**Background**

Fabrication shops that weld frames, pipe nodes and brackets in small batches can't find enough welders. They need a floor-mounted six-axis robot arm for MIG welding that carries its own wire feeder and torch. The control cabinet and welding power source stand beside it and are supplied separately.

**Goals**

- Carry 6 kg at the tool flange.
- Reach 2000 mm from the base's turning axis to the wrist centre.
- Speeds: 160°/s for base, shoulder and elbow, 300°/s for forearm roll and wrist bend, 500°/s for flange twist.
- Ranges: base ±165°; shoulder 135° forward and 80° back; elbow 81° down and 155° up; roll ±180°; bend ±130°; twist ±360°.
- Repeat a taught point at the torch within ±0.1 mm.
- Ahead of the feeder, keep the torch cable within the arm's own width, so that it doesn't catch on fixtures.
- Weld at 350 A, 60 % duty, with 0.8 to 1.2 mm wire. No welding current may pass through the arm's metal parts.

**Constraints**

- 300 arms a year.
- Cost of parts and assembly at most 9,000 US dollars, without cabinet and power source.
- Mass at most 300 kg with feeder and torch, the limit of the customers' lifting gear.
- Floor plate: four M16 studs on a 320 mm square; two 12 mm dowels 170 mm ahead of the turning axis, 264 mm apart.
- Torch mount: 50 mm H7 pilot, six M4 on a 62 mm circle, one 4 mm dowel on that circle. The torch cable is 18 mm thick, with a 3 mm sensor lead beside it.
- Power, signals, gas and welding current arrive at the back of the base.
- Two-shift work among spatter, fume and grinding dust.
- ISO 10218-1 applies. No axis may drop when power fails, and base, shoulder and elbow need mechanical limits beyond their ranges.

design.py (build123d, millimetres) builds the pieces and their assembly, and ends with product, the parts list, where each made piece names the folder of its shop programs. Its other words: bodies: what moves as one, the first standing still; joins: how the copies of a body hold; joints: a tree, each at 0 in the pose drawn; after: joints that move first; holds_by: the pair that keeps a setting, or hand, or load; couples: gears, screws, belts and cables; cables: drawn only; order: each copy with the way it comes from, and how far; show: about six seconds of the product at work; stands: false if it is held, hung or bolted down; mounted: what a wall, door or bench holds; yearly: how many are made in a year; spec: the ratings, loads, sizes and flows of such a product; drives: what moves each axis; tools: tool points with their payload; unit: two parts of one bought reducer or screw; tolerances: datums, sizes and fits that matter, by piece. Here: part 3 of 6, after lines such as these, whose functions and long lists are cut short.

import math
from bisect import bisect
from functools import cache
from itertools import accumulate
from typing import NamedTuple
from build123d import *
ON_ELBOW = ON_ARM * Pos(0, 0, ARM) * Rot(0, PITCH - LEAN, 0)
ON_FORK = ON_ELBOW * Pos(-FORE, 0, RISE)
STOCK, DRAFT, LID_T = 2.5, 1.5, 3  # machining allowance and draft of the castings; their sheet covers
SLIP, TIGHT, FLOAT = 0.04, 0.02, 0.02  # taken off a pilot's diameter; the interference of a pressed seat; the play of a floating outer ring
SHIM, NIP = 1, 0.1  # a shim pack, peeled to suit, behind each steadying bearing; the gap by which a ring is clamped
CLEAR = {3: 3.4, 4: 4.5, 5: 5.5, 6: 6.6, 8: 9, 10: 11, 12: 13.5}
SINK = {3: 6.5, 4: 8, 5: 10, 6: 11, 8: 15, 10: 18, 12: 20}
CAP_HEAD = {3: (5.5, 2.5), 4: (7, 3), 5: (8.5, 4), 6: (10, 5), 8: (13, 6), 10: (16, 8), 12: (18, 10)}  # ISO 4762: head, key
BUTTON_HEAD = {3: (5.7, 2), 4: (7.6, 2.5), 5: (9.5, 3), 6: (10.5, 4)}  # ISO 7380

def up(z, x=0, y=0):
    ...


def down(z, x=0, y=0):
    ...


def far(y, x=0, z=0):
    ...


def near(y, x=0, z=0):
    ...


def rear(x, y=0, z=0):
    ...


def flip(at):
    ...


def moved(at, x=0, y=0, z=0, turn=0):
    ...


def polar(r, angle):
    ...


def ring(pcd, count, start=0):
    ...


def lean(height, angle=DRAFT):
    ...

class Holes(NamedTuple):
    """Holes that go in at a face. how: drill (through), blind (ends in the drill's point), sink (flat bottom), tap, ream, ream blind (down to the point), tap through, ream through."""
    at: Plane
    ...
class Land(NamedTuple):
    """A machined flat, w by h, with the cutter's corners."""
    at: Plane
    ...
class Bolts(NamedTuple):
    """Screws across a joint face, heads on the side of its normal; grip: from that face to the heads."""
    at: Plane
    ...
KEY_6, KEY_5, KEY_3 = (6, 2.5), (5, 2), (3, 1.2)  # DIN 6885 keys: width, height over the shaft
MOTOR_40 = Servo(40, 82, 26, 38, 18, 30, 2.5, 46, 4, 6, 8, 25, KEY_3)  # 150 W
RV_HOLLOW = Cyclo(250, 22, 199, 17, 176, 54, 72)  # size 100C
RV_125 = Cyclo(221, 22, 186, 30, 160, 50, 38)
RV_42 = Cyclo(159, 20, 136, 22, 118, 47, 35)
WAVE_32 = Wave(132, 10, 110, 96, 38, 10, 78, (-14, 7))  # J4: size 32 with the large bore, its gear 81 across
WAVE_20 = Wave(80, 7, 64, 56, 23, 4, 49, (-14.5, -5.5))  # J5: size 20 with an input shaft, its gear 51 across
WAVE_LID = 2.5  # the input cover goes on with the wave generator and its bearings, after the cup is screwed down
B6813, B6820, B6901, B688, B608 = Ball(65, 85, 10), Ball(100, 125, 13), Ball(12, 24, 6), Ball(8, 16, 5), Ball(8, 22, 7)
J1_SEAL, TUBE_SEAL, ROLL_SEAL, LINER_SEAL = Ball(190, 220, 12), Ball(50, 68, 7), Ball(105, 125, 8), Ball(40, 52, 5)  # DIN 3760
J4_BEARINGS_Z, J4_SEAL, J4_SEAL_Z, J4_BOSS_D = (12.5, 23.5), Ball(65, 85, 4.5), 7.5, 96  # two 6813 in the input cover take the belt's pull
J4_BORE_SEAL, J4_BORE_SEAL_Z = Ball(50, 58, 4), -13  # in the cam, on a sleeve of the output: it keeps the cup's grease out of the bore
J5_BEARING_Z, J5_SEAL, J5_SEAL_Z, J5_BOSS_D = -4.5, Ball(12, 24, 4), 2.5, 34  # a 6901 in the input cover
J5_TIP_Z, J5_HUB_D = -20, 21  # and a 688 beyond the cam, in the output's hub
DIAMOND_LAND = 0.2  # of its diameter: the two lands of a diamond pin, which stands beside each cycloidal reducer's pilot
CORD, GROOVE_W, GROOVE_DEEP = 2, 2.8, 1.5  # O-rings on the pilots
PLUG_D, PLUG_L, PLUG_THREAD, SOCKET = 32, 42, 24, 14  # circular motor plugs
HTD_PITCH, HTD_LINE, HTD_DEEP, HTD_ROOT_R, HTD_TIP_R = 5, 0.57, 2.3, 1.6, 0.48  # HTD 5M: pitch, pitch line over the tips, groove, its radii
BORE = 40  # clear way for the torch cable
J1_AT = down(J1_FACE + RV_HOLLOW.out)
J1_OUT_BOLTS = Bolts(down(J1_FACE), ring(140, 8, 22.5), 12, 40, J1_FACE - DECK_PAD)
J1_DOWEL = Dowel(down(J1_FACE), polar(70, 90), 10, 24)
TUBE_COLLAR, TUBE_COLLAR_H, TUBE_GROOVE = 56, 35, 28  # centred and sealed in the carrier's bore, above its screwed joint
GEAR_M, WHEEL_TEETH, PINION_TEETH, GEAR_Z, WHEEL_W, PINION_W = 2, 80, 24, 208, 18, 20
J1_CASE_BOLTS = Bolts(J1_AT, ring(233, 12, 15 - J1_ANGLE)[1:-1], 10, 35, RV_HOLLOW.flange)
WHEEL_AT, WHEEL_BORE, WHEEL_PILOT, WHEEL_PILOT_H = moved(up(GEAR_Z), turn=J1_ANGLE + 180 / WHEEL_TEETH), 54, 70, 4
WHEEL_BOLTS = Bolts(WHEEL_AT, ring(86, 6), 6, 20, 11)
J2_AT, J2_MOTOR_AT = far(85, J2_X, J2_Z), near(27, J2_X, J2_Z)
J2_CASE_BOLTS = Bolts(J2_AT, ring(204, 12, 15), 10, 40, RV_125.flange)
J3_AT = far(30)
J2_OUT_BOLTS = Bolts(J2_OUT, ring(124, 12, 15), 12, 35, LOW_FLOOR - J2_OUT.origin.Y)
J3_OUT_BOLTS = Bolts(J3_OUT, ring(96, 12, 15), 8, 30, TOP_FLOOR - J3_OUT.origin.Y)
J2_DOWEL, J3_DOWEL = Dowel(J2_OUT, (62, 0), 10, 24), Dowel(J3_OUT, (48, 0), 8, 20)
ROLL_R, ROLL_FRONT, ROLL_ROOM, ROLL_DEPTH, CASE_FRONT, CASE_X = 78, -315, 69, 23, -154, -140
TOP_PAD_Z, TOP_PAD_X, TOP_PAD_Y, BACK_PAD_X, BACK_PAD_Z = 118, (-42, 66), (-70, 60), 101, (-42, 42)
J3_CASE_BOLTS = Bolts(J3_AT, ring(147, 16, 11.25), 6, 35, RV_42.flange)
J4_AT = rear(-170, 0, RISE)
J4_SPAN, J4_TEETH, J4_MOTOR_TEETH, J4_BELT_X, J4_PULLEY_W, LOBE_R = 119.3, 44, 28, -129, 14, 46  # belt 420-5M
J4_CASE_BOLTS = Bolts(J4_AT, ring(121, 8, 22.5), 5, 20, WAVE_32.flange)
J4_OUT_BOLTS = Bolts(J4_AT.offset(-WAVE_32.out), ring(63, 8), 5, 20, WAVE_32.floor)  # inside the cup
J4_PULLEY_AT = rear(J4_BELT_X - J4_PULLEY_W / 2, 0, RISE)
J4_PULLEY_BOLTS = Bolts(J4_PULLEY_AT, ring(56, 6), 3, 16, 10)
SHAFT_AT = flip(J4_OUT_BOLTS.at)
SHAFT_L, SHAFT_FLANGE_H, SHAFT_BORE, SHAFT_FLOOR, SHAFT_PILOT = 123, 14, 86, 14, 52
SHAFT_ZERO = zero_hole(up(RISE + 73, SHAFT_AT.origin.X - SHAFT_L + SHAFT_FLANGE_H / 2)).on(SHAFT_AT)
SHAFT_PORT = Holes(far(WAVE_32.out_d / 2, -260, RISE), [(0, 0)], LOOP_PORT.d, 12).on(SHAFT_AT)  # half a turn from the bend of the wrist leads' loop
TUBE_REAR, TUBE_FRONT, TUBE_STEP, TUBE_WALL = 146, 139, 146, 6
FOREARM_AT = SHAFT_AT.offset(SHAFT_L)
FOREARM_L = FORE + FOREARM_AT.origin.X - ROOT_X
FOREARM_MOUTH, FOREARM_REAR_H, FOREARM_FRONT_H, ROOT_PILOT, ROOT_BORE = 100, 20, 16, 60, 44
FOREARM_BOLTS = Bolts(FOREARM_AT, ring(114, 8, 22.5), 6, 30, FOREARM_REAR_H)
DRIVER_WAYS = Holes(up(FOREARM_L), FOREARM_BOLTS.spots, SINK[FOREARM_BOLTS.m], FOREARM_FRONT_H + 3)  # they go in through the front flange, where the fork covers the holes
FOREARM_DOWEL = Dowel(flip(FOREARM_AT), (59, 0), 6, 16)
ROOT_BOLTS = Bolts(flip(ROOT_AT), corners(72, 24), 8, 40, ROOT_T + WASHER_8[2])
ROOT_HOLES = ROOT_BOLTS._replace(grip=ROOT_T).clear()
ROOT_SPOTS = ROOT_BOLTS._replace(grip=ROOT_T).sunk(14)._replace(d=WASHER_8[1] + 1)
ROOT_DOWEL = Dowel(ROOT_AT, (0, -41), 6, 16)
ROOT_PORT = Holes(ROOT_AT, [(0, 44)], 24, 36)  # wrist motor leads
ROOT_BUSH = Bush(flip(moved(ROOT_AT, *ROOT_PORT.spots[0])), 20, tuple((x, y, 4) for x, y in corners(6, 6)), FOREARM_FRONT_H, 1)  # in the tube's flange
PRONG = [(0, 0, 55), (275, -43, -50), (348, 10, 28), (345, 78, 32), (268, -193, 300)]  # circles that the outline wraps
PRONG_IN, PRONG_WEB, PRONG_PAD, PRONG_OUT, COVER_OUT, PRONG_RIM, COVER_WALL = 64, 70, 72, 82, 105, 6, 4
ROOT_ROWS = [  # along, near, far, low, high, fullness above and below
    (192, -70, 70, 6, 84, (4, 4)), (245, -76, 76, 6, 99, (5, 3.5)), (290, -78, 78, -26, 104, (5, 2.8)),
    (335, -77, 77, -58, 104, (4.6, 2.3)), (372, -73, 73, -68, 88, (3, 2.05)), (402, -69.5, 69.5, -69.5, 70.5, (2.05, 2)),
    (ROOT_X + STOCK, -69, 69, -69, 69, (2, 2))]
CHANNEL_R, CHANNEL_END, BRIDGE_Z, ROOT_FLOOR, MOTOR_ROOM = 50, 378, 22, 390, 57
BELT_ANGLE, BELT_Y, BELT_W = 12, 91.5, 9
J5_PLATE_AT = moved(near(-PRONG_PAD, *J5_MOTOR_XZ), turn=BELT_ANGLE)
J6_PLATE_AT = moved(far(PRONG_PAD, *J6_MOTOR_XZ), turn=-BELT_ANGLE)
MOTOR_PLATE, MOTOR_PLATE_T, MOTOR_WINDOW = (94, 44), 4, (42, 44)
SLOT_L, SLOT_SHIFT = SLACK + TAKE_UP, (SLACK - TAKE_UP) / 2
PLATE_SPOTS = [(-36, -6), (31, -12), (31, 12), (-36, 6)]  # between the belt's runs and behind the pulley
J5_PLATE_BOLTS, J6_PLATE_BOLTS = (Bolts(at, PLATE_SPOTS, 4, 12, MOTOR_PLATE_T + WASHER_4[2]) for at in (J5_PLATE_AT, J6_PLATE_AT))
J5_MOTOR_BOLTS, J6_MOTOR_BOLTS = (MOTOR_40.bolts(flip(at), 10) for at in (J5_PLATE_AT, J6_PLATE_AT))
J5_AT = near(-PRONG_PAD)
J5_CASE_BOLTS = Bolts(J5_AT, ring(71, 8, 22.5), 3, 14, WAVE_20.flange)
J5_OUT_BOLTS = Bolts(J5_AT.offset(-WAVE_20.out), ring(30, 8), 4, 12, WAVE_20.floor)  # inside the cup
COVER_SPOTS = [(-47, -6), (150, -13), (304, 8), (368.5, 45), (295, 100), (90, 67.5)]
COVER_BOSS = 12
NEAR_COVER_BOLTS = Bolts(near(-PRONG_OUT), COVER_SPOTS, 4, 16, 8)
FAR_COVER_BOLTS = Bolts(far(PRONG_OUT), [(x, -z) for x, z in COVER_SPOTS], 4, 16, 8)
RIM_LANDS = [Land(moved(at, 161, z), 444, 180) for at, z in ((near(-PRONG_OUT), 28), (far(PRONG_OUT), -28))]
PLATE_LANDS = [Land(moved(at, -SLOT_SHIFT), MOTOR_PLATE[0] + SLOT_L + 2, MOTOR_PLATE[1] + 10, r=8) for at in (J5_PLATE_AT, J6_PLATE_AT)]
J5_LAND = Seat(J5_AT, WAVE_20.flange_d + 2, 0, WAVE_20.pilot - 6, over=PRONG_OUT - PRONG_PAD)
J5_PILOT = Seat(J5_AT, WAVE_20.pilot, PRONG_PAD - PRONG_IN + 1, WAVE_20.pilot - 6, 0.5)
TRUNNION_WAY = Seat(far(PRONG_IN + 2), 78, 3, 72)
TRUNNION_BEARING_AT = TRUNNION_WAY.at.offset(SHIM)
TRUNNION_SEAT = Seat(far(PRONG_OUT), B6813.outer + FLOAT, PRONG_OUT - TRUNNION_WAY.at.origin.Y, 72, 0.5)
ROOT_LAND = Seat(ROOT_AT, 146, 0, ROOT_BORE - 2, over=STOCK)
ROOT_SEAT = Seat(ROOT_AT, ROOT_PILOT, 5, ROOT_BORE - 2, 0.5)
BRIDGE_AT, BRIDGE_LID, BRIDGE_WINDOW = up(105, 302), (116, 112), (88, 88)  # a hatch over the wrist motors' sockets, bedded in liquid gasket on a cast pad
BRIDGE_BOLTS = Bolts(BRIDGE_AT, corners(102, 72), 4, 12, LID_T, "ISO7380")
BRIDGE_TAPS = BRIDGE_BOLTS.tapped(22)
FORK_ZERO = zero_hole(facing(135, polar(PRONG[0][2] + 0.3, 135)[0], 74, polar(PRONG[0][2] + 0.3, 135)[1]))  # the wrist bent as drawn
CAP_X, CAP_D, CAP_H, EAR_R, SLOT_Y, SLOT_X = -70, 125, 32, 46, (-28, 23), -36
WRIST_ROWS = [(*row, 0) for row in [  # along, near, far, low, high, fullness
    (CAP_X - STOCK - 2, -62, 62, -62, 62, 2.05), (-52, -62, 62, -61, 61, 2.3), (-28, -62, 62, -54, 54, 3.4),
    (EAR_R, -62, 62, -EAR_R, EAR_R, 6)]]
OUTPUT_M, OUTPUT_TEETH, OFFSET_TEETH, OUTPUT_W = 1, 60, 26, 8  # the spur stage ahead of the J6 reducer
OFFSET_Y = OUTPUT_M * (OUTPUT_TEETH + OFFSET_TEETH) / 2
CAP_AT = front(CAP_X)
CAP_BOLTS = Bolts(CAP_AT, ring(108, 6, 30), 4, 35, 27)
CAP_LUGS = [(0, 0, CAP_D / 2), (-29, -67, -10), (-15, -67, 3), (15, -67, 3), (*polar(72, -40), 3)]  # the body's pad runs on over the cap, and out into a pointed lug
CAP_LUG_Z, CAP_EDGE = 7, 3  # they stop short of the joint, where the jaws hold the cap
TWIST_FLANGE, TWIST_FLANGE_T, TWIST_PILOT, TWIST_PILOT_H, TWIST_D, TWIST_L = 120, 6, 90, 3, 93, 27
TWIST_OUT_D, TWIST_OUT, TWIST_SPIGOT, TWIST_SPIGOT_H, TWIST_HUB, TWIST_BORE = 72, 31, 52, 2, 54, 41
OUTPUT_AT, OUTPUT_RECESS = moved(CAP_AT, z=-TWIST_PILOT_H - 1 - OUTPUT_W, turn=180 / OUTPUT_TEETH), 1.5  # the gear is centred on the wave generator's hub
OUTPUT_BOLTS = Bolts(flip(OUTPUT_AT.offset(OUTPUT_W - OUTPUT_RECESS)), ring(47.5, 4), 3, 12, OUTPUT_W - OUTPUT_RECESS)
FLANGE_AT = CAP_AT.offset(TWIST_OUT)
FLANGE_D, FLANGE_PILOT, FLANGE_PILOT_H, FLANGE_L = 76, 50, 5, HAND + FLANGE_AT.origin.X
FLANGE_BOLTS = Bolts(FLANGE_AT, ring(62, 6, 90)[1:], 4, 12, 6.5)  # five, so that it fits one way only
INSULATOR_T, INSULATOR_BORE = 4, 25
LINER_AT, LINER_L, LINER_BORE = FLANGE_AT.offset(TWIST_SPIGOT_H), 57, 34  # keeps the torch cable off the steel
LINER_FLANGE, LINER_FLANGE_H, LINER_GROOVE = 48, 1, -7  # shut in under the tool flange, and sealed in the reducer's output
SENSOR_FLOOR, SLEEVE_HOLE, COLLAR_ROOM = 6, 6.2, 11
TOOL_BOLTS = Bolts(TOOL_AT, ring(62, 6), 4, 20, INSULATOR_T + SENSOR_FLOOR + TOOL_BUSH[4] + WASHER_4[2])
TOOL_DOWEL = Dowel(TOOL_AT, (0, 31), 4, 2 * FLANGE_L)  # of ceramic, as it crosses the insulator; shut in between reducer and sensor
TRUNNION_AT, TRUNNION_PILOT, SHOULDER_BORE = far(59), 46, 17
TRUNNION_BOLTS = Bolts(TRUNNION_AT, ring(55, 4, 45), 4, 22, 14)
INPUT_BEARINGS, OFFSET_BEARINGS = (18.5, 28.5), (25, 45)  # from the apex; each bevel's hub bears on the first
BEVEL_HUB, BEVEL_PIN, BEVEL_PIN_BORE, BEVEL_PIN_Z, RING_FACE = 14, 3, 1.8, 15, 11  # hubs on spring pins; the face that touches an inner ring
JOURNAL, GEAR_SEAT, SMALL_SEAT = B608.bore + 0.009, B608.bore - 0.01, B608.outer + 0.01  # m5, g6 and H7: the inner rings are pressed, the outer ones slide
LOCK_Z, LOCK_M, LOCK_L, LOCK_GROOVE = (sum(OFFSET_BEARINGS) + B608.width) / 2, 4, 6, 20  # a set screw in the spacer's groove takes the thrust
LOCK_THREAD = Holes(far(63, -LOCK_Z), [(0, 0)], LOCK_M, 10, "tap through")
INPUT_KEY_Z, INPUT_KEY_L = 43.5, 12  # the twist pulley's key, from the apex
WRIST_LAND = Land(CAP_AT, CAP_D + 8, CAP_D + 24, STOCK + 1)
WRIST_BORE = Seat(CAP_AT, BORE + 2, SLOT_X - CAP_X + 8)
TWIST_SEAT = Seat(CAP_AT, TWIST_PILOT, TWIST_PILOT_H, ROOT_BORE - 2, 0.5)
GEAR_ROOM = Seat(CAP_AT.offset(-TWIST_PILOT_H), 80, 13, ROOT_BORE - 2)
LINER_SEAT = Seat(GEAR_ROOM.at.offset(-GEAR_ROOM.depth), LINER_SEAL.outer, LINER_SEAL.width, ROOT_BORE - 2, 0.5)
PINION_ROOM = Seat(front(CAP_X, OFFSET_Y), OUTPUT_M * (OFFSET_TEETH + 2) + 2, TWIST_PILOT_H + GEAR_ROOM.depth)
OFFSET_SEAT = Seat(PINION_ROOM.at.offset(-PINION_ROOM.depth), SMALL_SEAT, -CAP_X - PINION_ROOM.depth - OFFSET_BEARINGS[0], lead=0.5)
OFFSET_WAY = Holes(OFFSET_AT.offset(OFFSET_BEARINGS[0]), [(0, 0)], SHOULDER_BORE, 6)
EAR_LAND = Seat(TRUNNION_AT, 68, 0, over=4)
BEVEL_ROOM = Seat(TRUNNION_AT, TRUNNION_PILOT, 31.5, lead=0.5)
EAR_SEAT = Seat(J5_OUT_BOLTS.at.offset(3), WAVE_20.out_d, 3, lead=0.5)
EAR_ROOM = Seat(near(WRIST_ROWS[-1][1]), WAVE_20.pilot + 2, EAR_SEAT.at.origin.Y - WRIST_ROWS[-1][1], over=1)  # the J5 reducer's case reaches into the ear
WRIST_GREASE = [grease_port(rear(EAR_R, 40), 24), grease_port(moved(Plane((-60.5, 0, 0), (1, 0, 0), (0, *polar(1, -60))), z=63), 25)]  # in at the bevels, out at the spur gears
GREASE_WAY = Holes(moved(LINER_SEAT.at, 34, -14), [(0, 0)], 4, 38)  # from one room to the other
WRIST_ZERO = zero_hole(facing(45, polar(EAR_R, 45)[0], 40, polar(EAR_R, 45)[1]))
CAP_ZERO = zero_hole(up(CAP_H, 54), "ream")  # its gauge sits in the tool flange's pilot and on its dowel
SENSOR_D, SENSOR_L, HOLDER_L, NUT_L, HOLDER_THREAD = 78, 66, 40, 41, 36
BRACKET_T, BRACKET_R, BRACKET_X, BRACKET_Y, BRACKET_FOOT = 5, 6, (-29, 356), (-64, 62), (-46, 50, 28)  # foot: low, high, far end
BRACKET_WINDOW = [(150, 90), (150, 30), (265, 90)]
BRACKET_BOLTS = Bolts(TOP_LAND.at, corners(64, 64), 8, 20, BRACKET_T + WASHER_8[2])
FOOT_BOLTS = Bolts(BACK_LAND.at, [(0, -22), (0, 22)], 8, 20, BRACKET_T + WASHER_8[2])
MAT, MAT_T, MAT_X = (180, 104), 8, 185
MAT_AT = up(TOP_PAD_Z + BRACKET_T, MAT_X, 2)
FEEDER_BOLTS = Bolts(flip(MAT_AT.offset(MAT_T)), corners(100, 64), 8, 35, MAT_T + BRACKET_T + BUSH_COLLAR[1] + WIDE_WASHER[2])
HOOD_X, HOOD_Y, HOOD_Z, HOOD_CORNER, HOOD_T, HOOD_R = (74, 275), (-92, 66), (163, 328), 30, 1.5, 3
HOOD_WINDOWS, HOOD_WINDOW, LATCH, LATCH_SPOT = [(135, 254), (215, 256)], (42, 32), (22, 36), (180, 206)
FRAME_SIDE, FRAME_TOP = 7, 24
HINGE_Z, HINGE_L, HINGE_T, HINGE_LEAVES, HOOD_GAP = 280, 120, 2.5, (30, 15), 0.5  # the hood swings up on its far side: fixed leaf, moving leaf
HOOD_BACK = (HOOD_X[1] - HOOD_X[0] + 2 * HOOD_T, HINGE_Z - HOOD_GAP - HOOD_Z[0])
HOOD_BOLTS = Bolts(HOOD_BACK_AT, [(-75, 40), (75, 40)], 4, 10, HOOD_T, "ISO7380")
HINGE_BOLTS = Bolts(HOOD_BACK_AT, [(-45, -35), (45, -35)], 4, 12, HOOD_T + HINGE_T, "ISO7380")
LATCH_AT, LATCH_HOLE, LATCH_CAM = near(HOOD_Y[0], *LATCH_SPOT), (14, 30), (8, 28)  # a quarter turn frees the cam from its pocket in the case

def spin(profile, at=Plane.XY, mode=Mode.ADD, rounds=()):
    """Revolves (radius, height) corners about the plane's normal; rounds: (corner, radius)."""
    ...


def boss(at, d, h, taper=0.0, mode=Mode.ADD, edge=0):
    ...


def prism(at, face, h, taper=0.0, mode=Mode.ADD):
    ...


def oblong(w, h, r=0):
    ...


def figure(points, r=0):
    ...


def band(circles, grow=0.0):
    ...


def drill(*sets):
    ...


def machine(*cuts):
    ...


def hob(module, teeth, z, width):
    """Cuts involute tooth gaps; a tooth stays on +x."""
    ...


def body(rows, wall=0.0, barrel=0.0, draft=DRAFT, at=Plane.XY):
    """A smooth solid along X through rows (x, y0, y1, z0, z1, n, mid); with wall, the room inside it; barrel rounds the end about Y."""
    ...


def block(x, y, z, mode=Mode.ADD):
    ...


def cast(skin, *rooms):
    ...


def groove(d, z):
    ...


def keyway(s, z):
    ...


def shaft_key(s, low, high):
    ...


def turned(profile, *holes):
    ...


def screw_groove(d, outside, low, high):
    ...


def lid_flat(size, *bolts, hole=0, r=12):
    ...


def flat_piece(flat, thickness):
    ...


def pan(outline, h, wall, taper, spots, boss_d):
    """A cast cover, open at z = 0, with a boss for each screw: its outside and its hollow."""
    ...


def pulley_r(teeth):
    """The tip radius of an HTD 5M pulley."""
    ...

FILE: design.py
def pulley_arcs(teeth):
    """Its outline, anticlockwise, as (end, radius) from the last end: land, rounded tip, groove, rounded tip; a radius under 0 is hollow."""
    r = pulley_r(teeth)
    root, tip, apart = r - HTD_DEEP + HTD_ROOT_R, r - HTD_TIP_R, HTD_ROOT_R + HTD_TIP_R
    half = math.degrees(math.acos((root ** 2 + tip ** 2 - apart ** 2) / (2 * root * tip)))
    flank = lambda angle, side: tuple(a + (b - a) * HTD_ROOT_R / apart for a, b in zip(polar(root, angle), polar(tip, angle + side * half)))
    return [arc for angle in (360 * (k + 0.5) / teeth for k in range(teeth))
            for arc in ((polar(r, angle - half), r), (flank(angle, -1), HTD_TIP_R), (flank(angle, 1), -HTD_ROOT_R), (polar(r, angle + half), HTD_TIP_R))]


def pulley_outline(teeth):
    arcs = pulley_arcs(teeth)
    with BuildSketch() as outline:
        with BuildLine():
            for (start, _), (end, r) in zip([arcs[-1], *arcs], arcs):
                RadiusArc(start, end, -r)
        make_face()
    return outline.sketch


J4_PULLEY_PILOT = 49
J4_PULLEY_BORE = [(23, J4_PULLEY_W, 0.5), (23, 3), (J4_PULLEY_PILOT / 2, 3), (J4_PULLEY_PILOT / 2, 0, 0.3)]
J4_PULLEY_PROFILE = [*J4_PULLEY_BORE, (pulley_r(J4_TEETH), 0), (pulley_r(J4_TEETH), J4_PULLEY_W)]


@cache
def make_roll_pulley():
    bolts = J4_PULLEY_BOLTS.on(J4_PULLEY_AT)
    with BuildPart() as pulley:
        extrude(pulley_outline(J4_TEETH), J4_PULLEY_W)
        spin([*J4_PULLEY_BORE, (J4_PULLEY_PILOT, 0), (J4_PULLEY_PILOT, J4_PULLEY_W)], mode=Mode.INTERSECT)
        drill(bolts.clear(), bolts.sunk(J4_PULLEY_W - bolts.grip))
    return pulley.part


# ================================================================ Forearm
SHAFT_JOURNAL = SHAFT_AT.origin.X - (ROLL_FRONT + ROLL_DEPTH)
SHAFT_PROFILE = [(23, 4), (SHAFT_PILOT / 2, 4), (SHAFT_PILOT / 2, 0, 0.5), (WAVE_32.out_d / 2, 0, 1), (WAVE_32.out_d / 2, SHAFT_JOURNAL - 2), ((B6820.bore + TIGHT / 2) / 2, SHAFT_JOURNAL - 2, 1),
                 ((B6820.bore + TIGHT / 2) / 2, SHAFT_JOURNAL + B6820.width), (ROLL_SEAL.bore / 2, SHAFT_JOURNAL + B6820.width, 0.5), (ROLL_SEAL.bore / 2, SHAFT_L - SHAFT_FLANGE_H),
                 (TUBE_REAR / 2, SHAFT_L - SHAFT_FLANGE_H, 1), (TUBE_REAR / 2, SHAFT_L, 1.5), ((FOREARM_MOUTH - SLIP) / 2, SHAFT_L), ((FOREARM_MOUTH - SLIP) / 2, SHAFT_L + 4, 0.5),
                 (SHAFT_BORE / 2, SHAFT_L + 4, 1), (SHAFT_BORE / 2, SHAFT_FLOOR), (23, SHAFT_FLOOR, 0.5)]


SHAFT_TAPS = FOREARM_BOLTS.tapped(SHAFT_FLANGE_H).on(SHAFT_AT)


@cache
def make_roll_shaft():
    return turned(SHAFT_PROFILE, J4_OUT_BOLTS.on(SHAFT_AT).tapped(SHAFT_FLOOR), SHAFT_TAPS, FOREARM_DOWEL.above(SHAFT_FLANGE_H).on(SHAFT_AT), SHAFT_PORT, SHAFT_ZERO)


FOREARM_OUTSIDE = [(TUBE_REAR / 2 - 4, 0), (TUBE_REAR / 2, 5), (TUBE_REAR / 2 - 1, TUBE_STEP - 2), (TUBE_FRONT / 2, TUBE_STEP + 1), (TUBE_FRONT / 2, FOREARM_L - 2), (TUBE_FRONT / 2 - 2, FOREARM_L)]
FOREARM_INSIDE = [(TUBE_FRONT / 2 - TUBE_WALL - 3, FOREARM_L - FOREARM_FRONT_H), (TUBE_FRONT / 2 - TUBE_WALL, FOREARM_L - FOREARM_FRONT_H - 3), (TUBE_FRONT / 2 - TUBE_WALL, TUBE_STEP - 4),
                  (TUBE_REAR / 2 - TUBE_WALL - 1, TUBE_STEP - 16), (TUBE_REAR / 2 - TUBE_WALL, FOREARM_REAR_H + 3), (TUBE_REAR / 2 - TUBE_WALL - 3, FOREARM_REAR_H)]
FOREARM_PROFILE = [(FOREARM_MOUTH / 2, 0, 0.5), *FOREARM_OUTSIDE, ((ROOT_PILOT - SLIP) / 2, FOREARM_L), ((ROOT_PILOT - SLIP) / 2, FOREARM_L + 4, 0.5), (ROOT_BORE / 2, FOREARM_L + 4),
                   (ROOT_BORE / 2, FOREARM_L - FOREARM_FRONT_H), *FOREARM_INSIDE, (FOREARM_MOUTH / 2, FOREARM_REAR_H)]


def root_holes():
    """What the fork's root asks of the tube's front flange, in the tube's own frame."""
    place = Plane(ON_FORK.inverse() * ON_ELBOW * FOREARM_AT.location)
    return [holes.on(place) for holes in (ROOT_BOLTS.tapped(FOREARM_FRONT_H), ROOT_DOWEL.above(FOREARM_FRONT_H), Holes(ROOT_BUSH.at, [(0, 0)], ROOT_BUSH.d, FOREARM_FRONT_H))]


@cache
def make_forearm_tube():
    return turned(FOREARM_PROFILE, FOREARM_BOLTS.on(FOREARM_AT).clear(), DRIVER_WAYS, FOREARM_DOWEL.below().on(FOREARM_AT), *root_holes())


@cache
def fork_pockets():
    """The belts' rooms in the two prongs."""
    deep = PRONG_OUT - PRONG_WEB + 6
    with BuildPart() as pocket:
        extrude(up(deep) * band(PRONG, -PRONG_RIM + 0.6), deep, dir=(0, 0, -1), taper=2)
        for x, z in COVER_SPOTS:
            boss(up(-1, x, z), COVER_BOSS + 1, deep + 2, 2, Mode.SUBTRACT)
    near_one = near(-PRONG_WEB) * pocket.part
    return [near_one, near_one.mirror(Plane.XZ)]


@cache
def fork_eyes():
    with BuildPart() as eyes:
        boss(far(PRONG_IN - 4), TRUNNION_SEAT.core, 40)
        boss(near(4 - PRONG_IN), J5_PILOT.core, 40)
    return eyes.solids()


@cache
def fork_skin():
    with BuildPart() as prong:
        prism(near(-PRONG_IN), band(PRONG, 0.4), PRONG_OUT + STOCK - PRONG_IN, DRAFT)
    with BuildPart() as skin:
        add(body(ROOT_ROWS, draft=0))
        add([prong.part, prong.part.mirror(Plane.XZ)])
        prism(flip(BRIDGE_AT), oblong(BRIDGE_LID[0] + 4, 2 * PRONG_IN + 2, 4), 42)
        add(fork_pockets(), mode=Mode.SUBTRACT)
        pad = PRONG_PAD + STOCK - PRONG_WEB + 1
        boss(near(1 - PRONG_WEB), J5_LAND.d, pad, 5)
        boss(far(PRONG_WEB - 1), 104, PRONG_OUT + STOCK - PRONG_WEB + 1, 3)
        for land in PLATE_LANDS:
            prism(land.at.offset(STOCK - pad), oblong(land.w - 2, land.h - 2, land.r), pad, 5)
    return skin.part


@cache
def fork_channel():
    """The torch cable's way under the bridge."""
    with BuildPart() as channel:
        prism(up(-90, CHANNEL_END - 150), oblong(300, 2 * CHANNEL_R, CHANNEL_R - 1), 90 + BRIDGE_Z)
        boss(rear(CHANNEL_END - 80), 2 * CHANNEL_R - 6, ROOT_FLOOR - CHANNEL_END + 80, edge=8)
        block((0, 500), (-100, 100), (BRIDGE_Z, 100), Mode.SUBTRACT)
        boss(rear(ROOT_FLOOR - 20), ROOT_SEAT.core, 80)
    return channel.part


@cache
def fork_room():
    """The wrist motors' room in the bridge, with a window for each and one for their plugs."""
    with BuildPart() as room:
        add(body(ROOT_ROWS, 6, draft=0))
        block((200, ROOT_FLOOR - 4), (-MOTOR_ROOM, MOTOR_ROOM), (BRIDGE_Z + 6, 150), Mode.INTERSECT)
        for at in (J5_PLATE_AT, J6_PLATE_AT):
            prism(moved(at, -SLOT_SHIFT, 0, -25), oblong(MOTOR_WINDOW[0] + SLOT_L, MOTOR_WINDOW[1], 5), 60)
        prism(BRIDGE_AT.offset(-35), oblong(*BRIDGE_WINDOW, 10), 55)
    return room.part


@cache
def make_fork():
    with BuildPart() as fork:
        cast(fork_skin(), fork_channel(), fork_room(), *fork_eyes())
        machine(*RIM_LANDS, *PLATE_LANDS, J5_LAND, J5_PILOT, TRUNNION_SEAT, TRUNNION_WAY, ROOT_LAND, ROOT_SEAT)
        drill(NEAR_COVER_BOLTS.tapped(), FAR_COVER_BOLTS.tapped(), J5_PLATE_BOLTS.tapped(), J6_PLATE_BOLTS.tapped(), J5_CASE_BOLTS.tapped(PRONG_PAD - PRONG_IN))
        drill(ROOT_HOLES, ROOT_SPOTS, ROOT_DOWEL.below(), ROOT_PORT, BRIDGE_TAPS, FORK_ZERO)
    return fork.part


@cache
def make_fork_hatch():
    return flat_piece(lid_flat(BRIDGE_LID, BRIDGE_BOLTS), LID_T)


COVER_H = COVER_OUT - PRONG_OUT


@cache
def cover_cast(side):
    """side: 1 for the near cover, -1 for its mirror image."""
    if side < 0:
        return [shape.mirror(Plane.XZ) for shape in cover_cast(1)]
    return pan(PRONG, COVER_H, COVER_WALL, 4, COVER_SPOTS, COVER_BOSS - 1)


def cover_cuts(side):
    bolts = NEAR_COVER_BOLTS if side > 0 else FAR_COVER_BOLTS
    own = bolts.on(bolts.at)
    return Land(down(0, 161, 28 * side), 444, 180), own.clear(), own.sunk(COVER_H - own.grip)


def side_cover(side):
    land, *holes = cover_cuts(side)
    with BuildPart() as cover:
        cast(*cover_cast(side))
        machine(land)
        drill(*holes)
    return cover.part


@cache
def make_near_cover():
    return side_cover(1)


@cache
def make_far_cover():
    return side_cover(-1)


@cache
def motor_plate_flat():
    with BuildSketch() as flat:
        RectangleRounded(*MOTOR_PLATE, 6)
        Circle(MOTOR_40.pilot / 2 + 0.1, mode=Mode.SUBTRACT)
        with Locations(*[(x + SLOT_SHIFT, y) for x, y in PLATE_SPOTS]):
            SlotCenterToCenter(SLOT_L, CLEAR[J5_PLATE_BOLTS.m], mode=Mode.SUBTRACT)
    return flat.sketch


MOTOR_PLATE_TAPS = J5_MOTOR_BOLTS.tapped(MOTOR_PLATE_T).on(J5_PLATE_AT)


@cache
def make_motor_plate():
    with BuildPart() as plate:
        extrude(motor_plate_flat(), MOTOR_PLATE_T)
        drill(MOTOR_PLATE_TAPS)
    return plate.part


# ================================================================ Wrist
@cache
def wrist_skin():
    with BuildPart() as skin:
        add(body(WRIST_ROWS, barrel=EAR_R))
        prism(up(40, -55), oblong(28, 36, 6), 31, 4)  # cast pad
        nose = CAP_X - STOCK - 1.5
        prism(near(100), figure([(nose, 0), (nose + lean(80), 80), (nose - 20, 80), (nose - 20, -80), (nose + lean(80), -80)]), 200, mode=Mode.SUBTRACT)
        for way in (up, down):  # the slot widens both ways from the parting
            wide = SLOT_Y[1] - SLOT_Y[0] + 2 * lean(70)
            prism(flip(way(0, SLOT_X + 60, sum(SLOT_Y) / 2).offset(70)), oblong(120 + 2 * lean(70), wide, 12), 70, DRAFT, Mode.SUBTRACT)
    return skin.part


@cache
def make_wrist_body():
    with BuildPart() as wrist:
        add(wrist_skin())
        machine(WRIST_LAND, WRIST_BORE, TWIST_SEAT, GEAR_ROOM, LINER_SEAT, PINION_ROOM, OFFSET_SEAT, EAR_LAND, BEVEL_ROOM, EAR_ROOM, EAR_SEAT)
        drill(OFFSET_WAY, LOCK_THREAD, CAP_BOLTS.tapped(), TRUNNION_BOLTS.tapped(), J5_OUT_BOLTS.tapped(), *WRIST_GREASE, GREASE_WAY, WRIST_ZERO)
    return wrist.part


CAP_PROFILE = [(TWIST_FLANGE / 2 + 0.05, NIP, 0.5), (CAP_D / 2, NIP, 0.5), (CAP_D / 2, CAP_H, CAP_EDGE), (FLANGE_D / 2 + 1, CAP_H, 0.5), (FLANGE_D / 2 + 1, TWIST_L + 1), (TWIST_D / 2 + 0.5, TWIST_L + 1),
               (TWIST_D / 2 + 0.5, TWIST_FLANGE_T), (TWIST_FLANGE / 2 + 0.05, TWIST_FLANGE_T)]
FLANGE_PROFILE = [(TWIST_SPIGOT / 2, 0, 0.5), (FLANGE_D / 2, 0, 0.5), (FLANGE_D / 2, FLANGE_L, 0.5), (FLANGE_PILOT / 2, FLANGE_L, 0.5), (FLANGE_PILOT / 2, FLANGE_L - FLANGE_PILOT_H),
                  (BORE / 2, FLANGE_L - FLANGE_PILOT_H, 0.5), (BORE / 2, TWIST_SPIGOT_H + LINER_FLANGE_H), (TWIST_SPIGOT / 2, TWIST_SPIGOT_H + LINER_FLANGE_H)]
OUTPUT_TIP = OUTPUT_M * (OUTPUT_TEETH / 2 + 1)
OUTPUT_PROFILE = [(TWIST_BORE / 2, 0), (OUTPUT_TIP, 0), (OUTPUT_TIP, OUTPUT_W), (TWIST_HUB / 2, OUTPUT_W, 0.3), (TWIST_HUB / 2, OUTPUT_W - OUTPUT_RECESS), (TWIST_BORE / 2, OUTPUT_W - OUTPUT_RECESS)]
INSULATOR_PROFILE = [(INSULATOR_BORE / 2, -4), (FLANGE_PILOT / 2 - 0.05, -4, 0.5), (FLANGE_PILOT / 2 - 0.05, 0), (SENSOR_D / 2, 0), (SENSOR_D / 2, INSULATOR_T), (INSULATOR_BORE / 2, INSULATOR_T)]
LINER_PROFILE = [(LINER_BORE / 2, -LINER_L, 1.5), (BORE / 2 - 0.05, -LINER_L, 1), (BORE / 2 - 0.05, 0), (LINER_FLANGE / 2, 0), (LINER_FLANGE / 2, LINER_FLANGE_H), (LINER_BORE / 2, LINER_FLANGE_H)]
TRUNNION_BEARING_Z = TRUNNION_BEARING_AT.origin.Y - TRUNNION_AT.origin.Y
TRUNNION_RIB = [OFFSET_Y + z - TRUNNION_AT.origin.Y for z in (INPUT_BEARINGS[0] + B608.width, INPUT_BEARINGS[1])]  # between the two small bearings
TRUNNION_ROOM = 2
TRUNNION_FACE = TRUNNION_BEARING_Z + B6813.width + 2
TRUNNION_PROFILE = [(19, -2.5), ((TRUNNION_PILOT - SLIP) / 2, -2.5, 0.5), ((TRUNNION_PILOT - SLIP) / 2, 0), ((B6813.bore + TIGHT / 2) / 2, 0, 0.5), ((B6813.bore + TIGHT / 2) / 2, TRUNNION_FACE - 2),
                    (35, TRUNNION_FACE - 2), (35, TRUNNION_FACE, 0.5), (SMALL_SEAT / 2, TRUNNION_FACE, 0.5), (SMALL_SEAT / 2, TRUNNION_RIB[1]),
                    (SHOULDER_BORE / 2, TRUNNION_RIB[1]), (SHOULDER_BORE / 2, TRUNNION_RIB[0]), (SMALL_SEAT / 2, TRUNNION_RIB[0]), (SMALL_SEAT / 2, TRUNNION_ROOM, 0.5), (19, TRUNNION_ROOM)]
INPUT_SPAN = (9, INPUT_BEARINGS[0], INPUT_BEARINGS[1] + B608.width, BELT_Y + 6 - OFFSET_Y)  # gear seat, journal, pulley seat
INPUT_PROFILE = [(0, INPUT_SPAN[0]), (GEAR_SEAT / 2, INPUT_SPAN[0], 0.3), (GEAR_SEAT / 2, INPUT_SPAN[1]), (JOURNAL / 2, INPUT_SPAN[1]), (JOURNAL / 2, INPUT_SPAN[2]),
                 (GEAR_SEAT / 2, INPUT_SPAN[2]), (GEAR_SEAT / 2, INPUT_SPAN[3], 0.3), (0, INPUT_SPAN[3])]
INPUT_KEY_AT = rear(MOTOR_40.crest() - KEY_3[0], 0, INPUT_KEY_Z)  # the floor of the keyseat
OFFSET_TIP, OFFSET_GEAR_Z = OUTPUT_M * (OFFSET_TEETH / 2 + 1), -OUTPUT_AT.origin.X
OFFSET_SPAN = (9, OFFSET_BEARINGS[0], OFFSET_BEARINGS[1] + B608.width)  # gear seat, journal
OFFSET_PROFILE = [(0, OFFSET_SPAN[0]), (GEAR_SEAT / 2, OFFSET_SPAN[0], 0.3), (GEAR_SEAT / 2, OFFSET_SPAN[1]), (JOURNAL / 2, OFFSET_SPAN[1]), (JOURNAL / 2, OFFSET_SPAN[2]), (RING_FACE / 2, OFFSET_SPAN[2]),
                  (RING_FACE / 2, OFFSET_GEAR_Z), (OFFSET_TIP, OFFSET_GEAR_Z), (OFFSET_TIP, OFFSET_GEAR_Z + OUTPUT_W), (0, OFFSET_GEAR_Z + OUTPUT_W)]
SPACER_D, SPACER_BORE, SPACER_L = B608.outer - 0.1, 16, OFFSET_BEARINGS[1] - OFFSET_BEARINGS[0] - B608.width
SPACER_PROFILE = [(SPACER_BORE / 2, 0), (SPACER_D / 2, 0, 0.3), (SPACER_D / 2, SPACER_L, 0.3), (SPACER_BORE / 2, SPACER_L)]
SPACER_GROOVE = ((SPACER_L - LOCK_M - NIP) / 2, (SPACER_L + LOCK_M + NIP) / 2)


def pin_hole(d):
    """Across a shaft or a hub of that diameter."""
    return Holes(rear(d / 2 + 0.5, 0, BEVEL_PIN_Z), [(0, 0)], BEVEL_PIN, d + 1, "ream through")


def key_outline():
    with BuildSketch() as outline:
        SlotOverall(INPUT_KEY_L, KEY_3[0], rotation=90)
    return outline.sketch

@cache
def make_wrist_cap():
    bolts = CAP_BOLTS.on(CAP_AT)
    with BuildSketch() as lugs:
        add(band(CAP_LUGS))
        Circle(CAP_D / 2 - 1, mode=Mode.SUBTRACT)
    with BuildPart() as cap:
        spin(CAP_PROFILE)
        prism(up(CAP_LUG_Z), lugs.sketch, CAP_H - CAP_EDGE - CAP_LUG_Z)
        drill(bolts.clear(), bolts.sunk(CAP_H - bolts.grip), CAP_ZERO)
    return cap.part


def flange_holes():
    return [holes.on(FLANGE_AT) for holes in (TOOL_BOLTS.tapped(FLANGE_L), TOOL_DOWEL.below(FLANGE_L), FLANGE_BOLTS.clear(), FLANGE_BOLTS.sunk(FLANGE_L - FLANGE_BOLTS.grip))]


@cache
def make_tool_flange():
    return turned(FLANGE_PROFILE, *flange_holes())


@cache
def make_output_gear():
    with BuildPart() as gear:
        spin(OUTPUT_PROFILE)
        hob(OUTPUT_M, OUTPUT_TEETH, 0, OUTPUT_W)
        drill(OUTPUT_BOLTS.on(OUTPUT_AT).clear())
    return gear.part


@cache
def make_offset_shaft():
    with BuildPart() as shaft:
        spin(OFFSET_PROFILE)
        hob(OUTPUT_M, OFFSET_TEETH, OFFSET_GEAR_Z, OUTPUT_W)
        drill(pin_hole(B608.bore))
    return shaft.part


@cache
def make_input_shaft():
    with BuildPart() as shaft:
        spin(INPUT_PROFILE)
        prism(INPUT_KEY_AT, key_outline(), KEY_3[0], mode=Mode.SUBTRACT)
        drill(pin_hole(B608.bore))
    return shaft.part


@cache
def make_offset_spacer():
    with BuildPart() as spacer:
        spin(SPACER_PROFILE)
        screw_groove(LOCK_GROOVE, SPACER_D, *SPACER_GROOVE)
    return spacer.part


@cache
def make_trunnion():
    bolts = TRUNNION_BOLTS.on(TRUNNION_AT)
    return turned(TRUNNION_PROFILE, bolts.clear(), bolts.sunk(TRUNNION_FACE - bolts.grip))


@cache
def make_wrist_liner():
    with BuildPart() as liner:
        spin(LINER_PROFILE)
        groove(BORE, LINER_GROOVE)
    return liner.part


INSULATOR_HOLES = [Holes(up(INSULATOR_T), TOOL_BOLTS.spots, SLEEVE_HOLE, INSULATOR_T), Holes(up(INSULATOR_T), [TOOL_DOWEL.spot], 4.2, INSULATOR_T)]


@cache
def make_torch_insulator():
    return turned(INSULATOR_PROFILE, *INSULATOR_HOLES)


# ================================================================ Feeder bracket and hood
def bend_section(centre, radius, thickness, start):
    """A quarter ring, from the angle start."""
    arc = lambda r: [(centre[0] + x, centre[1] + y) for x, y in (polar(r, start + a) for a in (0, 45, 90))]
    inner, outer = arc(radius), arc(radius + thickness)
    with BuildSketch() as quarter:
        with BuildLine():
            ThreePointArc(*inner)
            ThreePointArc(*outer)
            Line(inner[0], outer[0])
            Line(inner[2], outer[2])
        make_face()
    return quarter.sketch


BEND_Y, BEND_Z = BRACKET_Y[0] + BRACKET_T + BRACKET_R, TOP_PAD_Z - BRACKET_R
BEND_X = BACK_PAD_X + BRACKET_T + BRACKET_R
GUSSET_X, GUSSET_END, BEND_RELIEF = BEND_X + 4, 322, 6
BRACKET_TOP = [(BRACKET_X[0], BEND_Y + BEND_RELIEF), (GUSSET_X, BEND_Y + BEND_RELIEF), (GUSSET_X, BEND_Y), (GUSSET_END, BEND_Y), (GUSSET_END, BEND_Y + BEND_RELIEF),
               (GUSSET_END + BEND_RELIEF, BEND_Y + BEND_RELIEF), (GUSSET_END + BEND_RELIEF, BRACKET_Y[0]), (BRACKET_X[1], BRACKET_Y[0]), (BRACKET_X[1], BRACKET_Y[1]), (BRACKET_X[0], BRACKET_Y[1])]
BRACKET_SIDE = [(GUSSET_END, BEND_Z), (GUSSET_X, BEND_Z), (GUSSET_X, BRACKET_FOOT[1]), (BEND_X, BRACKET_FOOT[1]), (BEND_X, BRACKET_FOOT[0]), (BEND_X + 16, BRACKET_FOOT[0]),
                (BEND_X + 24, 0), (GUSSET_END, BEND_Z - 16)]
BRACKET_HOLE = 10  # room for the bends' scatter, and for the feeder's insulating bushes
FEEDER_HOLES = Holes(MAT_AT, FEEDER_BOLTS.spots, BRACKET_HOLE, BRACKET_T)


@cache
def make_feeder_bracket():
    low, high, end = BRACKET_FOOT
    with BuildPart() as bracket:
        prism(up(TOP_PAD_Z), figure(BRACKET_TOP), BRACKET_T)
        prism(rear(GUSSET_X), bend_section((BEND_Y, BEND_Z), BRACKET_R, BRACKET_T, 90), GUSSET_END - GUSSET_X)
        prism(near(BRACKET_Y[0] + BRACKET_T), figure(BRACKET_SIDE), BRACKET_T)
        prism(near(BRACKET_Y[0] + BRACKET_T), figure(BRACKET_WINDOW, 6), BRACKET_T, mode=Mode.SUBTRACT)
        prism(up(low), bend_section((BEND_X, BEND_Y), BRACKET_R, BRACKET_T, 180), high - low)
        block((BACK_PAD_X, BACK_PAD_X + BRACKET_T), (BEND_Y, end), (low, high))
        drill(BRACKET_BOLTS.clear()._replace(d=BRACKET_HOLE), FOOT_BOLTS.clear()._replace(d=BRACKET_HOLE), FEEDER_HOLES)
    return bracket.part


@cache
def make_feeder_insulator():
    return flat_piece(lid_flat(MAT, FEEDER_BOLTS), MAT_T)


def hood_line(inset=0.0):
    """The hood's section, from the near hem over the top."""
    (y0, y1), (z0, z1), c = HOOD_Y, HOOD_Z, HOOD_CORNER - inset * (2 - math.sqrt(2))
    y0, y1, z1 = y0 + inset, y1 - inset, z1 - inset
    return [(y0, z0), (y0, z1 - c), (y0 + c, z1), (y1 - c, z1), (y1, z1 - c), (y1, z0)]


def hood_section(inset, r):
    with BuildSketch() as outline:
        Polygon(*hood_line(inset), align=None)
        fillet(outline.vertices().filter_by(lambda v: v.Y > HOOD_Z[0] + 1), r)
    return outline.sketch


@cache
def make_feeder_hood():
    side = near(HOOD_Y[0] + HOOD_T)
    with BuildPart() as hood:
        prism(rear(HOOD_X[0]), hood_section(0, HOOD_R + HOOD_T), HOOD_X[1] - HOOD_X[0])
        prism(rear(HOOD_X[0]), hood_section(HOOD_T, HOOD_R), HOOD_X[1] - HOOD_X[0], mode=Mode.SUBTRACT)
        for x, z in HOOD_WINDOWS:
            prism(moved(side, x, z), oblong(*HOOD_WINDOW, 3), HOOD_T, mode=Mode.SUBTRACT)
        prism(moved(side, *LATCH_SPOT), oblong(*LATCH_HOLE, 2), HOOD_T, mode=Mode.SUBTRACT)
        block((0, 2 * HOOD_X[1]), (0, 2 * HOOD_Y[1]), (0, HINGE_Z + HOOD_GAP), Mode.SUBTRACT)
    return hood.part


@cache
def hood_back_flat():
    return lid_flat(HOOD_BACK, HOOD_BOLTS, HINGE_BOLTS, r=2)


@cache
def make_hood_back():
    return flat_piece(hood_back_flat(), HOOD_T)


@cache
def hood_frame_flat():
    (y0, y1), (z0, z1) = HOOD_Y, HOOD_Z
    y0, y1, z1, c = y0 + FRAME_SIDE, y1 - FRAME_SIDE, z1 - FRAME_TOP, HOOD_CORNER - 8
    with BuildSketch() as flat:
        add(hood_section(0, HOOD_R + HOOD_T))
        Polygon((y0, z0), (y0, z1 - c), (y0 + c, z1), (y1 - c, z1), (y1, z1 - c), (y1, z0), align=None, mode=Mode.SUBTRACT)
        Polygon((0, 0), (2 * y1, 0), (2 * y1, HINGE_Z + HOOD_GAP), (0, HINGE_Z + HOOD_GAP), align=None, mode=Mode.SUBTRACT)
    return flat.sketch


@cache
def make_hood_frame():
    return flat_piece(hood_frame_flat(), HOOD_T)


# ================================================================ Bought parts
def key_socket(top, key, depth):
    with BuildSketch() as hexagon:
        RegularPolygon(key / 2, 6, major_radius=False)
    prism(down(top), hexagon.sketch, depth, mode=Mode.SUBTRACT)


@cache
def make_screw(kind, m, length):
    r, c = m / 2, 0.12 * m
    with BuildPart() as screw:
        if kind == "ISO4026":
            spin([(0, -length), (r, -length, c), (r, 0), (0, 0)])
            key_socket(0, m / 2, 0.4 * length)
        elif kind == "ISO4762":
            head, key = CAP_HEAD[m]
            spin([(0, -length), (r, -length, c), (r, 0), (head / 2, 0), (head / 2, m, 0.1 * m), (0, m)])
            key_socket(m, key, 0.55 * m)
        else:
            head, key = BUTTON_HEAD[m]
            spin([(0, -length), (r, -length, c), (r, 0), (head / 2, 0), (head / 2, 0.08 * m), (head * 0.4, 0.33 * m), (head * 0.31, 0.55 * m), (0, 0.55 * m)])
            key_socket(0.55 * m, key, 0.33 * m)
    return screw.part


@cache
def make_sleeve(bore, outer, length, edge=0):
    """Pins, washers and standoffs."""
    ends = [(outer / 2, z, edge) if edge else (outer / 2, z) for z in (0, length)]
    return turned([(bore / 2, 0), *ends, (bore / 2, length)])


@cache
def make_nut(m, flats, h):
    with BuildPart() as nut:
        with BuildSketch():
            RegularPolygon(flats / 2, 6, major_radius=False)
            Circle(m / 2, mode=Mode.SUBTRACT)
        extrude(amount=h)
    return nut.part


@cache
def make_bearing_ring(b, outer):
    split, play = (b.bore + 0.325 * (b.outer - b.bore)) / 2, 0.03 * outer
    balls = [(split + play + r, k * b.width + way * play) for r, k, way in ((0, 0.3, -1), (2, 0.3, -1), (2, 0.7, 1), (0, 0.7, 1))]
    if outer:
        return turned([(split + play, 0), (b.outer / 2, 0, 0.3), (b.outer / 2, b.width, 0.3), (split + play, b.width), *balls[::-1]])
    return turned([(b.bore / 2, 0), (split, 0), *balls, (split, b.width), (b.bore / 2, b.width)])


@cache
def make_diamond_pin(d, length):
    shank, head, half, land = (d + TIGHT / 2) / 2, (d - SLIP) / 2, length / 2, DIAMOND_LAND * d / 2
    with BuildPart() as diamond:
        spin([(0, 0), (shank, 0, 0.1 * d), (shank, half), (head, half), (head, length, 0.1 * d), (0, length)])
        with BuildSketch(up(half)):
            Circle(d)
            Polygon((0.4 * d, 0), (land, head), (-land, head), (-0.4 * d, 0), (-land, -head), (land, -head), align=None, mode=Mode.SUBTRACT)
        extrude(amount=half, mode=Mode.SUBTRACT)
    return diamond.part


@cache
def make_lip_seal(b, nip=0):
    r0, r1, w = b.bore / 2 - nip, b.outer / 2, b.width
    return turned([(r0, 1), (r0 + 1.5, 0.5), (r0 + 2.5, w - 2), (r1 - 1.8, w - 2), (r1 - 1.8, 0), (r1, 0, 0.3), (r1, w), (r0 + 1, w), (r0, 2.5)])


@cache
def make_o_ring(d):
    with BuildPart() as o_ring:
        Torus(d / 2 - GROOVE_DEEP + CORD / 2, CORD / 2)
    return o_ring.part


def motor_section(s):
    with BuildSketch() as square:
        RectangleRounded(s.frame, s.frame, 0.1 * s.frame)
        with Locations(*ring(s.pcd if s.socket else s.pcd + 6, 4, 45)):
            Circle(CAP_HEAD[s.m][0] / 2 + 0.5 if s.socket else 7, mode=Mode.SUBTRACT)
    return square.sketch


def sockets(s):
    """The mouths of a motor's power and encoder sockets."""
    if s.socket:
        return [rear(s.frame / 2 + SOCKET, 0, s.socket), rear(s.cap_d / 2 + SOCKET, 0, s.length + s.cap / 2)]
    if s.frame > 40:
        return [up(s.length - 6, s.frame / 2 + 6, -8), up(s.length - 6, s.frame / 2 + 6, 8)]
    return [up(s.length + s.cap + 2, 0, y) for y in (-7, 7)]


def socket_thread(at):
    return Holes(at, [(0, 0)], PLUG_THREAD, 10, "sink")


def pilot_groove(s):
    return -s.pilot_h / 2 - 0.3


def shaft_thread(s):
    return Holes(down(-s.reach), [(0, 0)], 6, 16, "tap")


@cache
def make_motor_housing(s):
    end = s.length - s.brake
    with BuildPart() as housing:
        prism(Plane.XY, oblong(s.frame, s.frame, 0.1 * s.frame), s.flange)
        prism(up(s.flange), motor_section(s), end - s.flange)
        spin([(0, -s.pilot_h), ((s.pilot - SLIP) / 2, -s.pilot_h, 0.4), ((s.pilot - SLIP) / 2, 0), (0, 0)])
        boss(up(s.flange + 2), 0.8 * s.frame, end, mode=Mode.SUBTRACT)
        boss(up(-s.pilot_h), s.shaft + 4.06, s.pilot_h + s.flange + 2, mode=Mode.SUBTRACT)
        drill(s.bolts(Plane.XY, 0).clear())
        if s.socket:
            groove(s.pilot, pilot_groove(s))
            boss(flip(sockets(s)[0]), PLUG_D - 2, SOCKET + 1)
            drill(socket_thread(sockets(s)[0]))
    return housing.part


@cache
def make_motor_stator(s):
    low, high, bore = s.flange + 2, s.length - s.brake - 2, 0.24 * s.frame
    return turned([(bore, low), (0.4 * s.frame, low), (0.4 * s.frame, high - 6), (0.36 * s.frame, high - 6), (0.36 * s.frame, high, 2), (bore, high, 2)])


@cache
def make_motor_rotor(s):
    r, shoulder, low, high = s.shaft / 2 - 0.005, -s.pilot_h - 1, s.flange + 2.05, s.length - s.brake - 0.05
    with BuildPart() as rotor:
        spin([(0, -s.reach), (r, -s.reach, 0.5), (r, shoulder), (s.shaft / 2 + 2, shoulder), (s.shaft / 2 + 2, low), (0.24 * s.frame - 0.5, low), (0.24 * s.frame - 0.5, high),
              (s.shaft / 2, high), (s.shaft / 2, s.length + 5), (0, s.length + 5)])
        shaft_key(s, 3 - s.reach, shoulder - 3)
        if s.socket:
            drill(shaft_thread(s))
    return rotor.part


@cache
def make_motor_brake(s):
    low = s.length - s.brake
    with BuildPart() as brake:
        boss(up(low), 0.86 * s.frame, 1)
        prism(up(low + 1), motor_section(s), s.brake - 1)
        if not s.socket and s.frame > 40:
            prism(up(low + 2, s.frame / 2 + 5), oblong(14, 32, 3), s.brake - 8)
        boss(up(low), s.shaft + 0.06, s.brake, mode=Mode.SUBTRACT)
    return brake.part


@cache
def make_motor_encoder(s):
    with BuildPart() as encoder:
        boss(up(s.length), s.cap_d, s.cap, 2, edge=0.06 * s.cap_d)
        boss(up(s.length), 0.6 * s.cap_d, s.cap / 3, mode=Mode.SUBTRACT)
        if s.socket:
            boss(flip(sockets(s)[1]), PLUG_D - 2, SOCKET + 5)
            drill(socket_thread(sockets(s)[1]))
        elif s.frame == 40:
            for at in sockets(s):
                prism(flip(at), oblong(10, 9, 1.5), 3)
    return encoder.part


@cache
def make_motor_plug():
    r = PLUG_D / 2
    return turned([(0, -9), (PLUG_THREAD / 2, -9, 1), (PLUG_THREAD / 2, 0), (r, 0, 1), (r, 16, 1), (r - 1.5, 16), (r - 1.5, 22), (r, 22, 1), (r, PLUG_L, 4), (5, PLUG_L), (5, PLUG_L - 6), (0, PLUG_L - 6)])


def ring_groove(c):
    return -c.back / 2


@cache
def make_cyclo_case(c, index):
    at, bolts = [(J1_AT, J1_CASE_BOLTS), (J2_AT, J2_CASE_BOLTS), (J3_AT, J3_CASE_BOLTS)][index]
    r, pilot = c.out_d / 2 + 0.03, (c.pilot - SLIP) / 2
    neck = J1_SEAL.bore / 2 if c is RV_HOLLOW else pilot - 1
    with BuildPart() as case:
        spin([(r, -c.back), (pilot, -c.back, 1), (pilot, 0), (c.flange_d / 2, 0, 0.5), (c.flange_d / 2, c.flange, 0.5), (neck, c.flange), (neck, c.out - 7, 1), (r, c.out - 7),
              (r, c.flange + 0.05), (r + 4, c.flange + 0.05), (r + 4, -0.05), (r, -0.05)])
        groove(c.pilot, ring_groove(c))
        drill(bolts.on(at).clear())
    return case.part


def carrier_holes(index):
    c, bolts, dowel = [(RV_HOLLOW, J1_OUT_BOLTS, J1_DOWEL), (RV_125, J2_OUT_BOLTS, J2_DOWEL), (RV_42, J3_OUT_BOLTS, J3_DOWEL)][index]
    return [holes._replace(at=up(c.out)) for holes in (bolts.tapped(), dowel.below())]


@cache
def make_cyclo_carrier(c, index):
    """In the solid ones grease runs along the three cranks, to the spur gears' pocket in the output face."""
    r, bore, pocket = (c.out_d - SLIP) / 2, c.bore / 2, 0.32 * c.out_d
    if c is RV_HOLLOW:
        inside, ways = [(TUBE_COLLAR / 2, c.out, 1), (TUBE_COLLAR / 2, 31), (bore, 31), (bore, 10.05), (bore + 4, 10.05), (bore + 4, -0.05), (bore, -0.05)], []
    else:
        inside, ways = [(pocket, c.out), (pocket, c.out - 20), (bore, c.out - 20)], [Holes(down(-c.back), ring(1.5 * pocket, 3), 0.1 * c.out_d, c.back + c.out)]
    return turned([(bore, -c.back), (r, -c.back), (r, 0), (r + 4, 0), (r + 4, c.flange), (r, c.flange), (r, c.out, 0.5), *inside], *carrier_holes(index), *ways)


@cache
def make_hollow_input():
    r, top, pilot = RV_HOLLOW.bore / 2 - 0.03, J1_AT.origin.Z - GEAR_Z, (WHEEL_PILOT - SLIP) / 2
    profile = [(WHEEL_BORE / 2, top - 3.5), (pilot, top - 3.5, 0.5), (pilot, top), (50, top), (50, top + 11), (r, top + 11), (r, 0), (r + 4, 0), (r + 4, 10), (r, 10), (r, 30), (WHEEL_BORE / 2, 30)]
    return turned(profile, WHEEL_BOLTS.on(J1_AT).tapped(11))


def sun_bolt(s, at):
    return Bolts(flip(at.offset(-s.reach)), [(0, 0)], 6, 22, 10)


@cache
def make_sun_gear(s, c, tip):
    """The input gear of a cycloidal reducer, in its motor's frame."""
    top, floor, r = -s.pilot_h - 1, -s.reach - 1, c.bore / 2 - 0.5
    with BuildPart() as sun:
        spin([(s.shaft / 2, top, 0.5), (r, top, 1), (r, floor - 9, 2), (12, floor - 9), (12, -tip, 1), (SINK[6] / 2, -tip), (SINK[6] / 2, floor - 9), (CLEAR[6] / 2, floor - 9), (CLEAR[6] / 2, floor), (s.shaft / 2, floor)])
        keyway(s, (floor, top))
    return sun.part


def wave_bolts(w):
    return [bolts.on(J4_AT if w is WAVE_32 else J5_AT) for bolts in ((J4_CASE_BOLTS, J4_OUT_BOLTS) if w is WAVE_32 else (J5_CASE_BOLTS, J5_OUT_BOLTS))]


@cache
def make_wave_case(w):
    r, pilot, low, top = w.out_d / 2 + 0.03, (w.pilot - SLIP) / 2, -0.6 * w.out, w.flange - WAVE_LID
    return turned([(r, low), (pilot, low, 0.5), (pilot, 0), (w.flange_d / 2, 0), (w.flange_d / 2, top), (r, top), (r, 0.05), (r + 2, 0.05), (r + 2, low + 2.95), (r, low + 2.95)], wave_bolts(w)[0].clear())


@cache
def make_wave_output(w):
    r, cup, low, top, floor = (w.out_d - SLIP) / 2, w.cam_d / 2 + 0.03, -0.6 * w.out + 3, w.flange - WAVE_LID - 0.5, w.floor - w.out
    if w is WAVE_32:
        pilot, sleeve, end = (SHAFT_PILOT - SLIP) / 2, J4_BORE_SEAL.bore / 2, J4_BORE_SEAL_Z + J4_BORE_SEAL.width + 1
        face = [(sleeve, floor), (sleeve, end, 1), (23, end), (23, -w.out - 3.5), (pilot, -w.out - 3.5, 0.5), (pilot, -w.out)]
    else:
        seat, mouth = (B688.outer + FLOAT) / 2, J5_TIP_Z + B688.width
        face = [(J5_HUB_D / 2, floor), (J5_HUB_D / 2, mouth), (seat, mouth, 0.3), (seat, J5_TIP_Z), (seat - 1.5, J5_TIP_Z), (seat - 1.5, J5_TIP_Z - 1), (0, J5_TIP_Z - 1), (0, -w.out)]
    profile = [*face, (r, -w.out, 0.5), (r, low), (r + 2, low), (r + 2, 0), (r, 0), (r, top), (cup, top, 0.5), (cup, w.cam[0] - 0.05), (cup - 1, w.cam[0] - 0.05), (cup - 1, floor)]
    return turned(profile, wave_bolts(w)[1].clear())


@cache
def make_wave_lid(w):
    """Its boss holds the input's bearings and seal, with a rib between two of them."""
    low = w.flange - WAVE_LID
    plate = [(w.flange_d / 2, low), (w.flange_d / 2, w.flange, 0.5)]
    if w is WAVE_32:
        r, rib, top = B6813.outer / 2, (J4_BEARINGS_Z[0] + B6813.width, J4_BEARINGS_Z[1]), J4_BEARINGS_Z[1] + B6813.width
        outside = [(r, low), *plate, (J4_BOSS_D / 2, w.flange), (J4_BOSS_D / 2, top, 1), (r, top)]
    else:
        r, rib = B6901.outer / 2, (J5_BEARING_Z + B6901.width, J5_SEAL_Z)
        outside = [(r, J5_BEARING_Z), (J5_BOSS_D / 2, J5_BEARING_Z, 0.5), (J5_BOSS_D / 2, low), *plate, (r, w.flange)]
    return turned([*outside, (r, rib[1]), (r - 1.5, rib[1]), (r - 1.5, rib[0]), (r, rib[0])], wave_bolts(w)[0].clear())


@cache
def make_wave_input(w):
    low, high = w.cam
    cam = [(w.cam_d / 2, low, 0.3), (w.cam_d / 2, high)]
    if w is WAVE_20:
        tip, r, step, end = B688.bore / 2, B6901.bore / 2, J5_TIP_Z + B688.width, BELT_Y + 6 - PRONG_PAD
        with BuildPart() as generator:
            spin([(0, J5_TIP_Z), (tip, J5_TIP_Z, 0.3), (tip, step), (tip + 1, step), (tip + 1, low), *cam, (r + 1.5, high), (r + 1.5, J5_BEARING_Z), (r, J5_BEARING_Z),
                  (r, w.flange), (GEAR_SEAT / 2, w.flange), (GEAR_SEAT / 2, end, 0.5), (0, end)])
            shaft_key(MOTOR_40, w.flange + 1.5, end - 2)
        return generator.part
    r, top, pilot = B6813.bore / 2, J4_PULLEY_AT.origin.X - J4_AT.origin.X, (J4_PULLEY_PILOT - SLIP) / 2
    seat, relief, back = J4_BORE_SEAL.outer / 2, J4_BORE_SEAL.bore / 2 + 1, J4_BORE_SEAL_Z + J4_BORE_SEAL.width
    recess = [(23, back + 2), (relief, back + 2), (relief, back), (seat, back), (seat, low, 0.5)]
    return turned([*recess, *cam, (r, high), (r, top), (pilot, top), (pilot, top + 2.5), (23, top + 2.5)], J4_PULLEY_BOLTS.on(J4_AT).tapped())
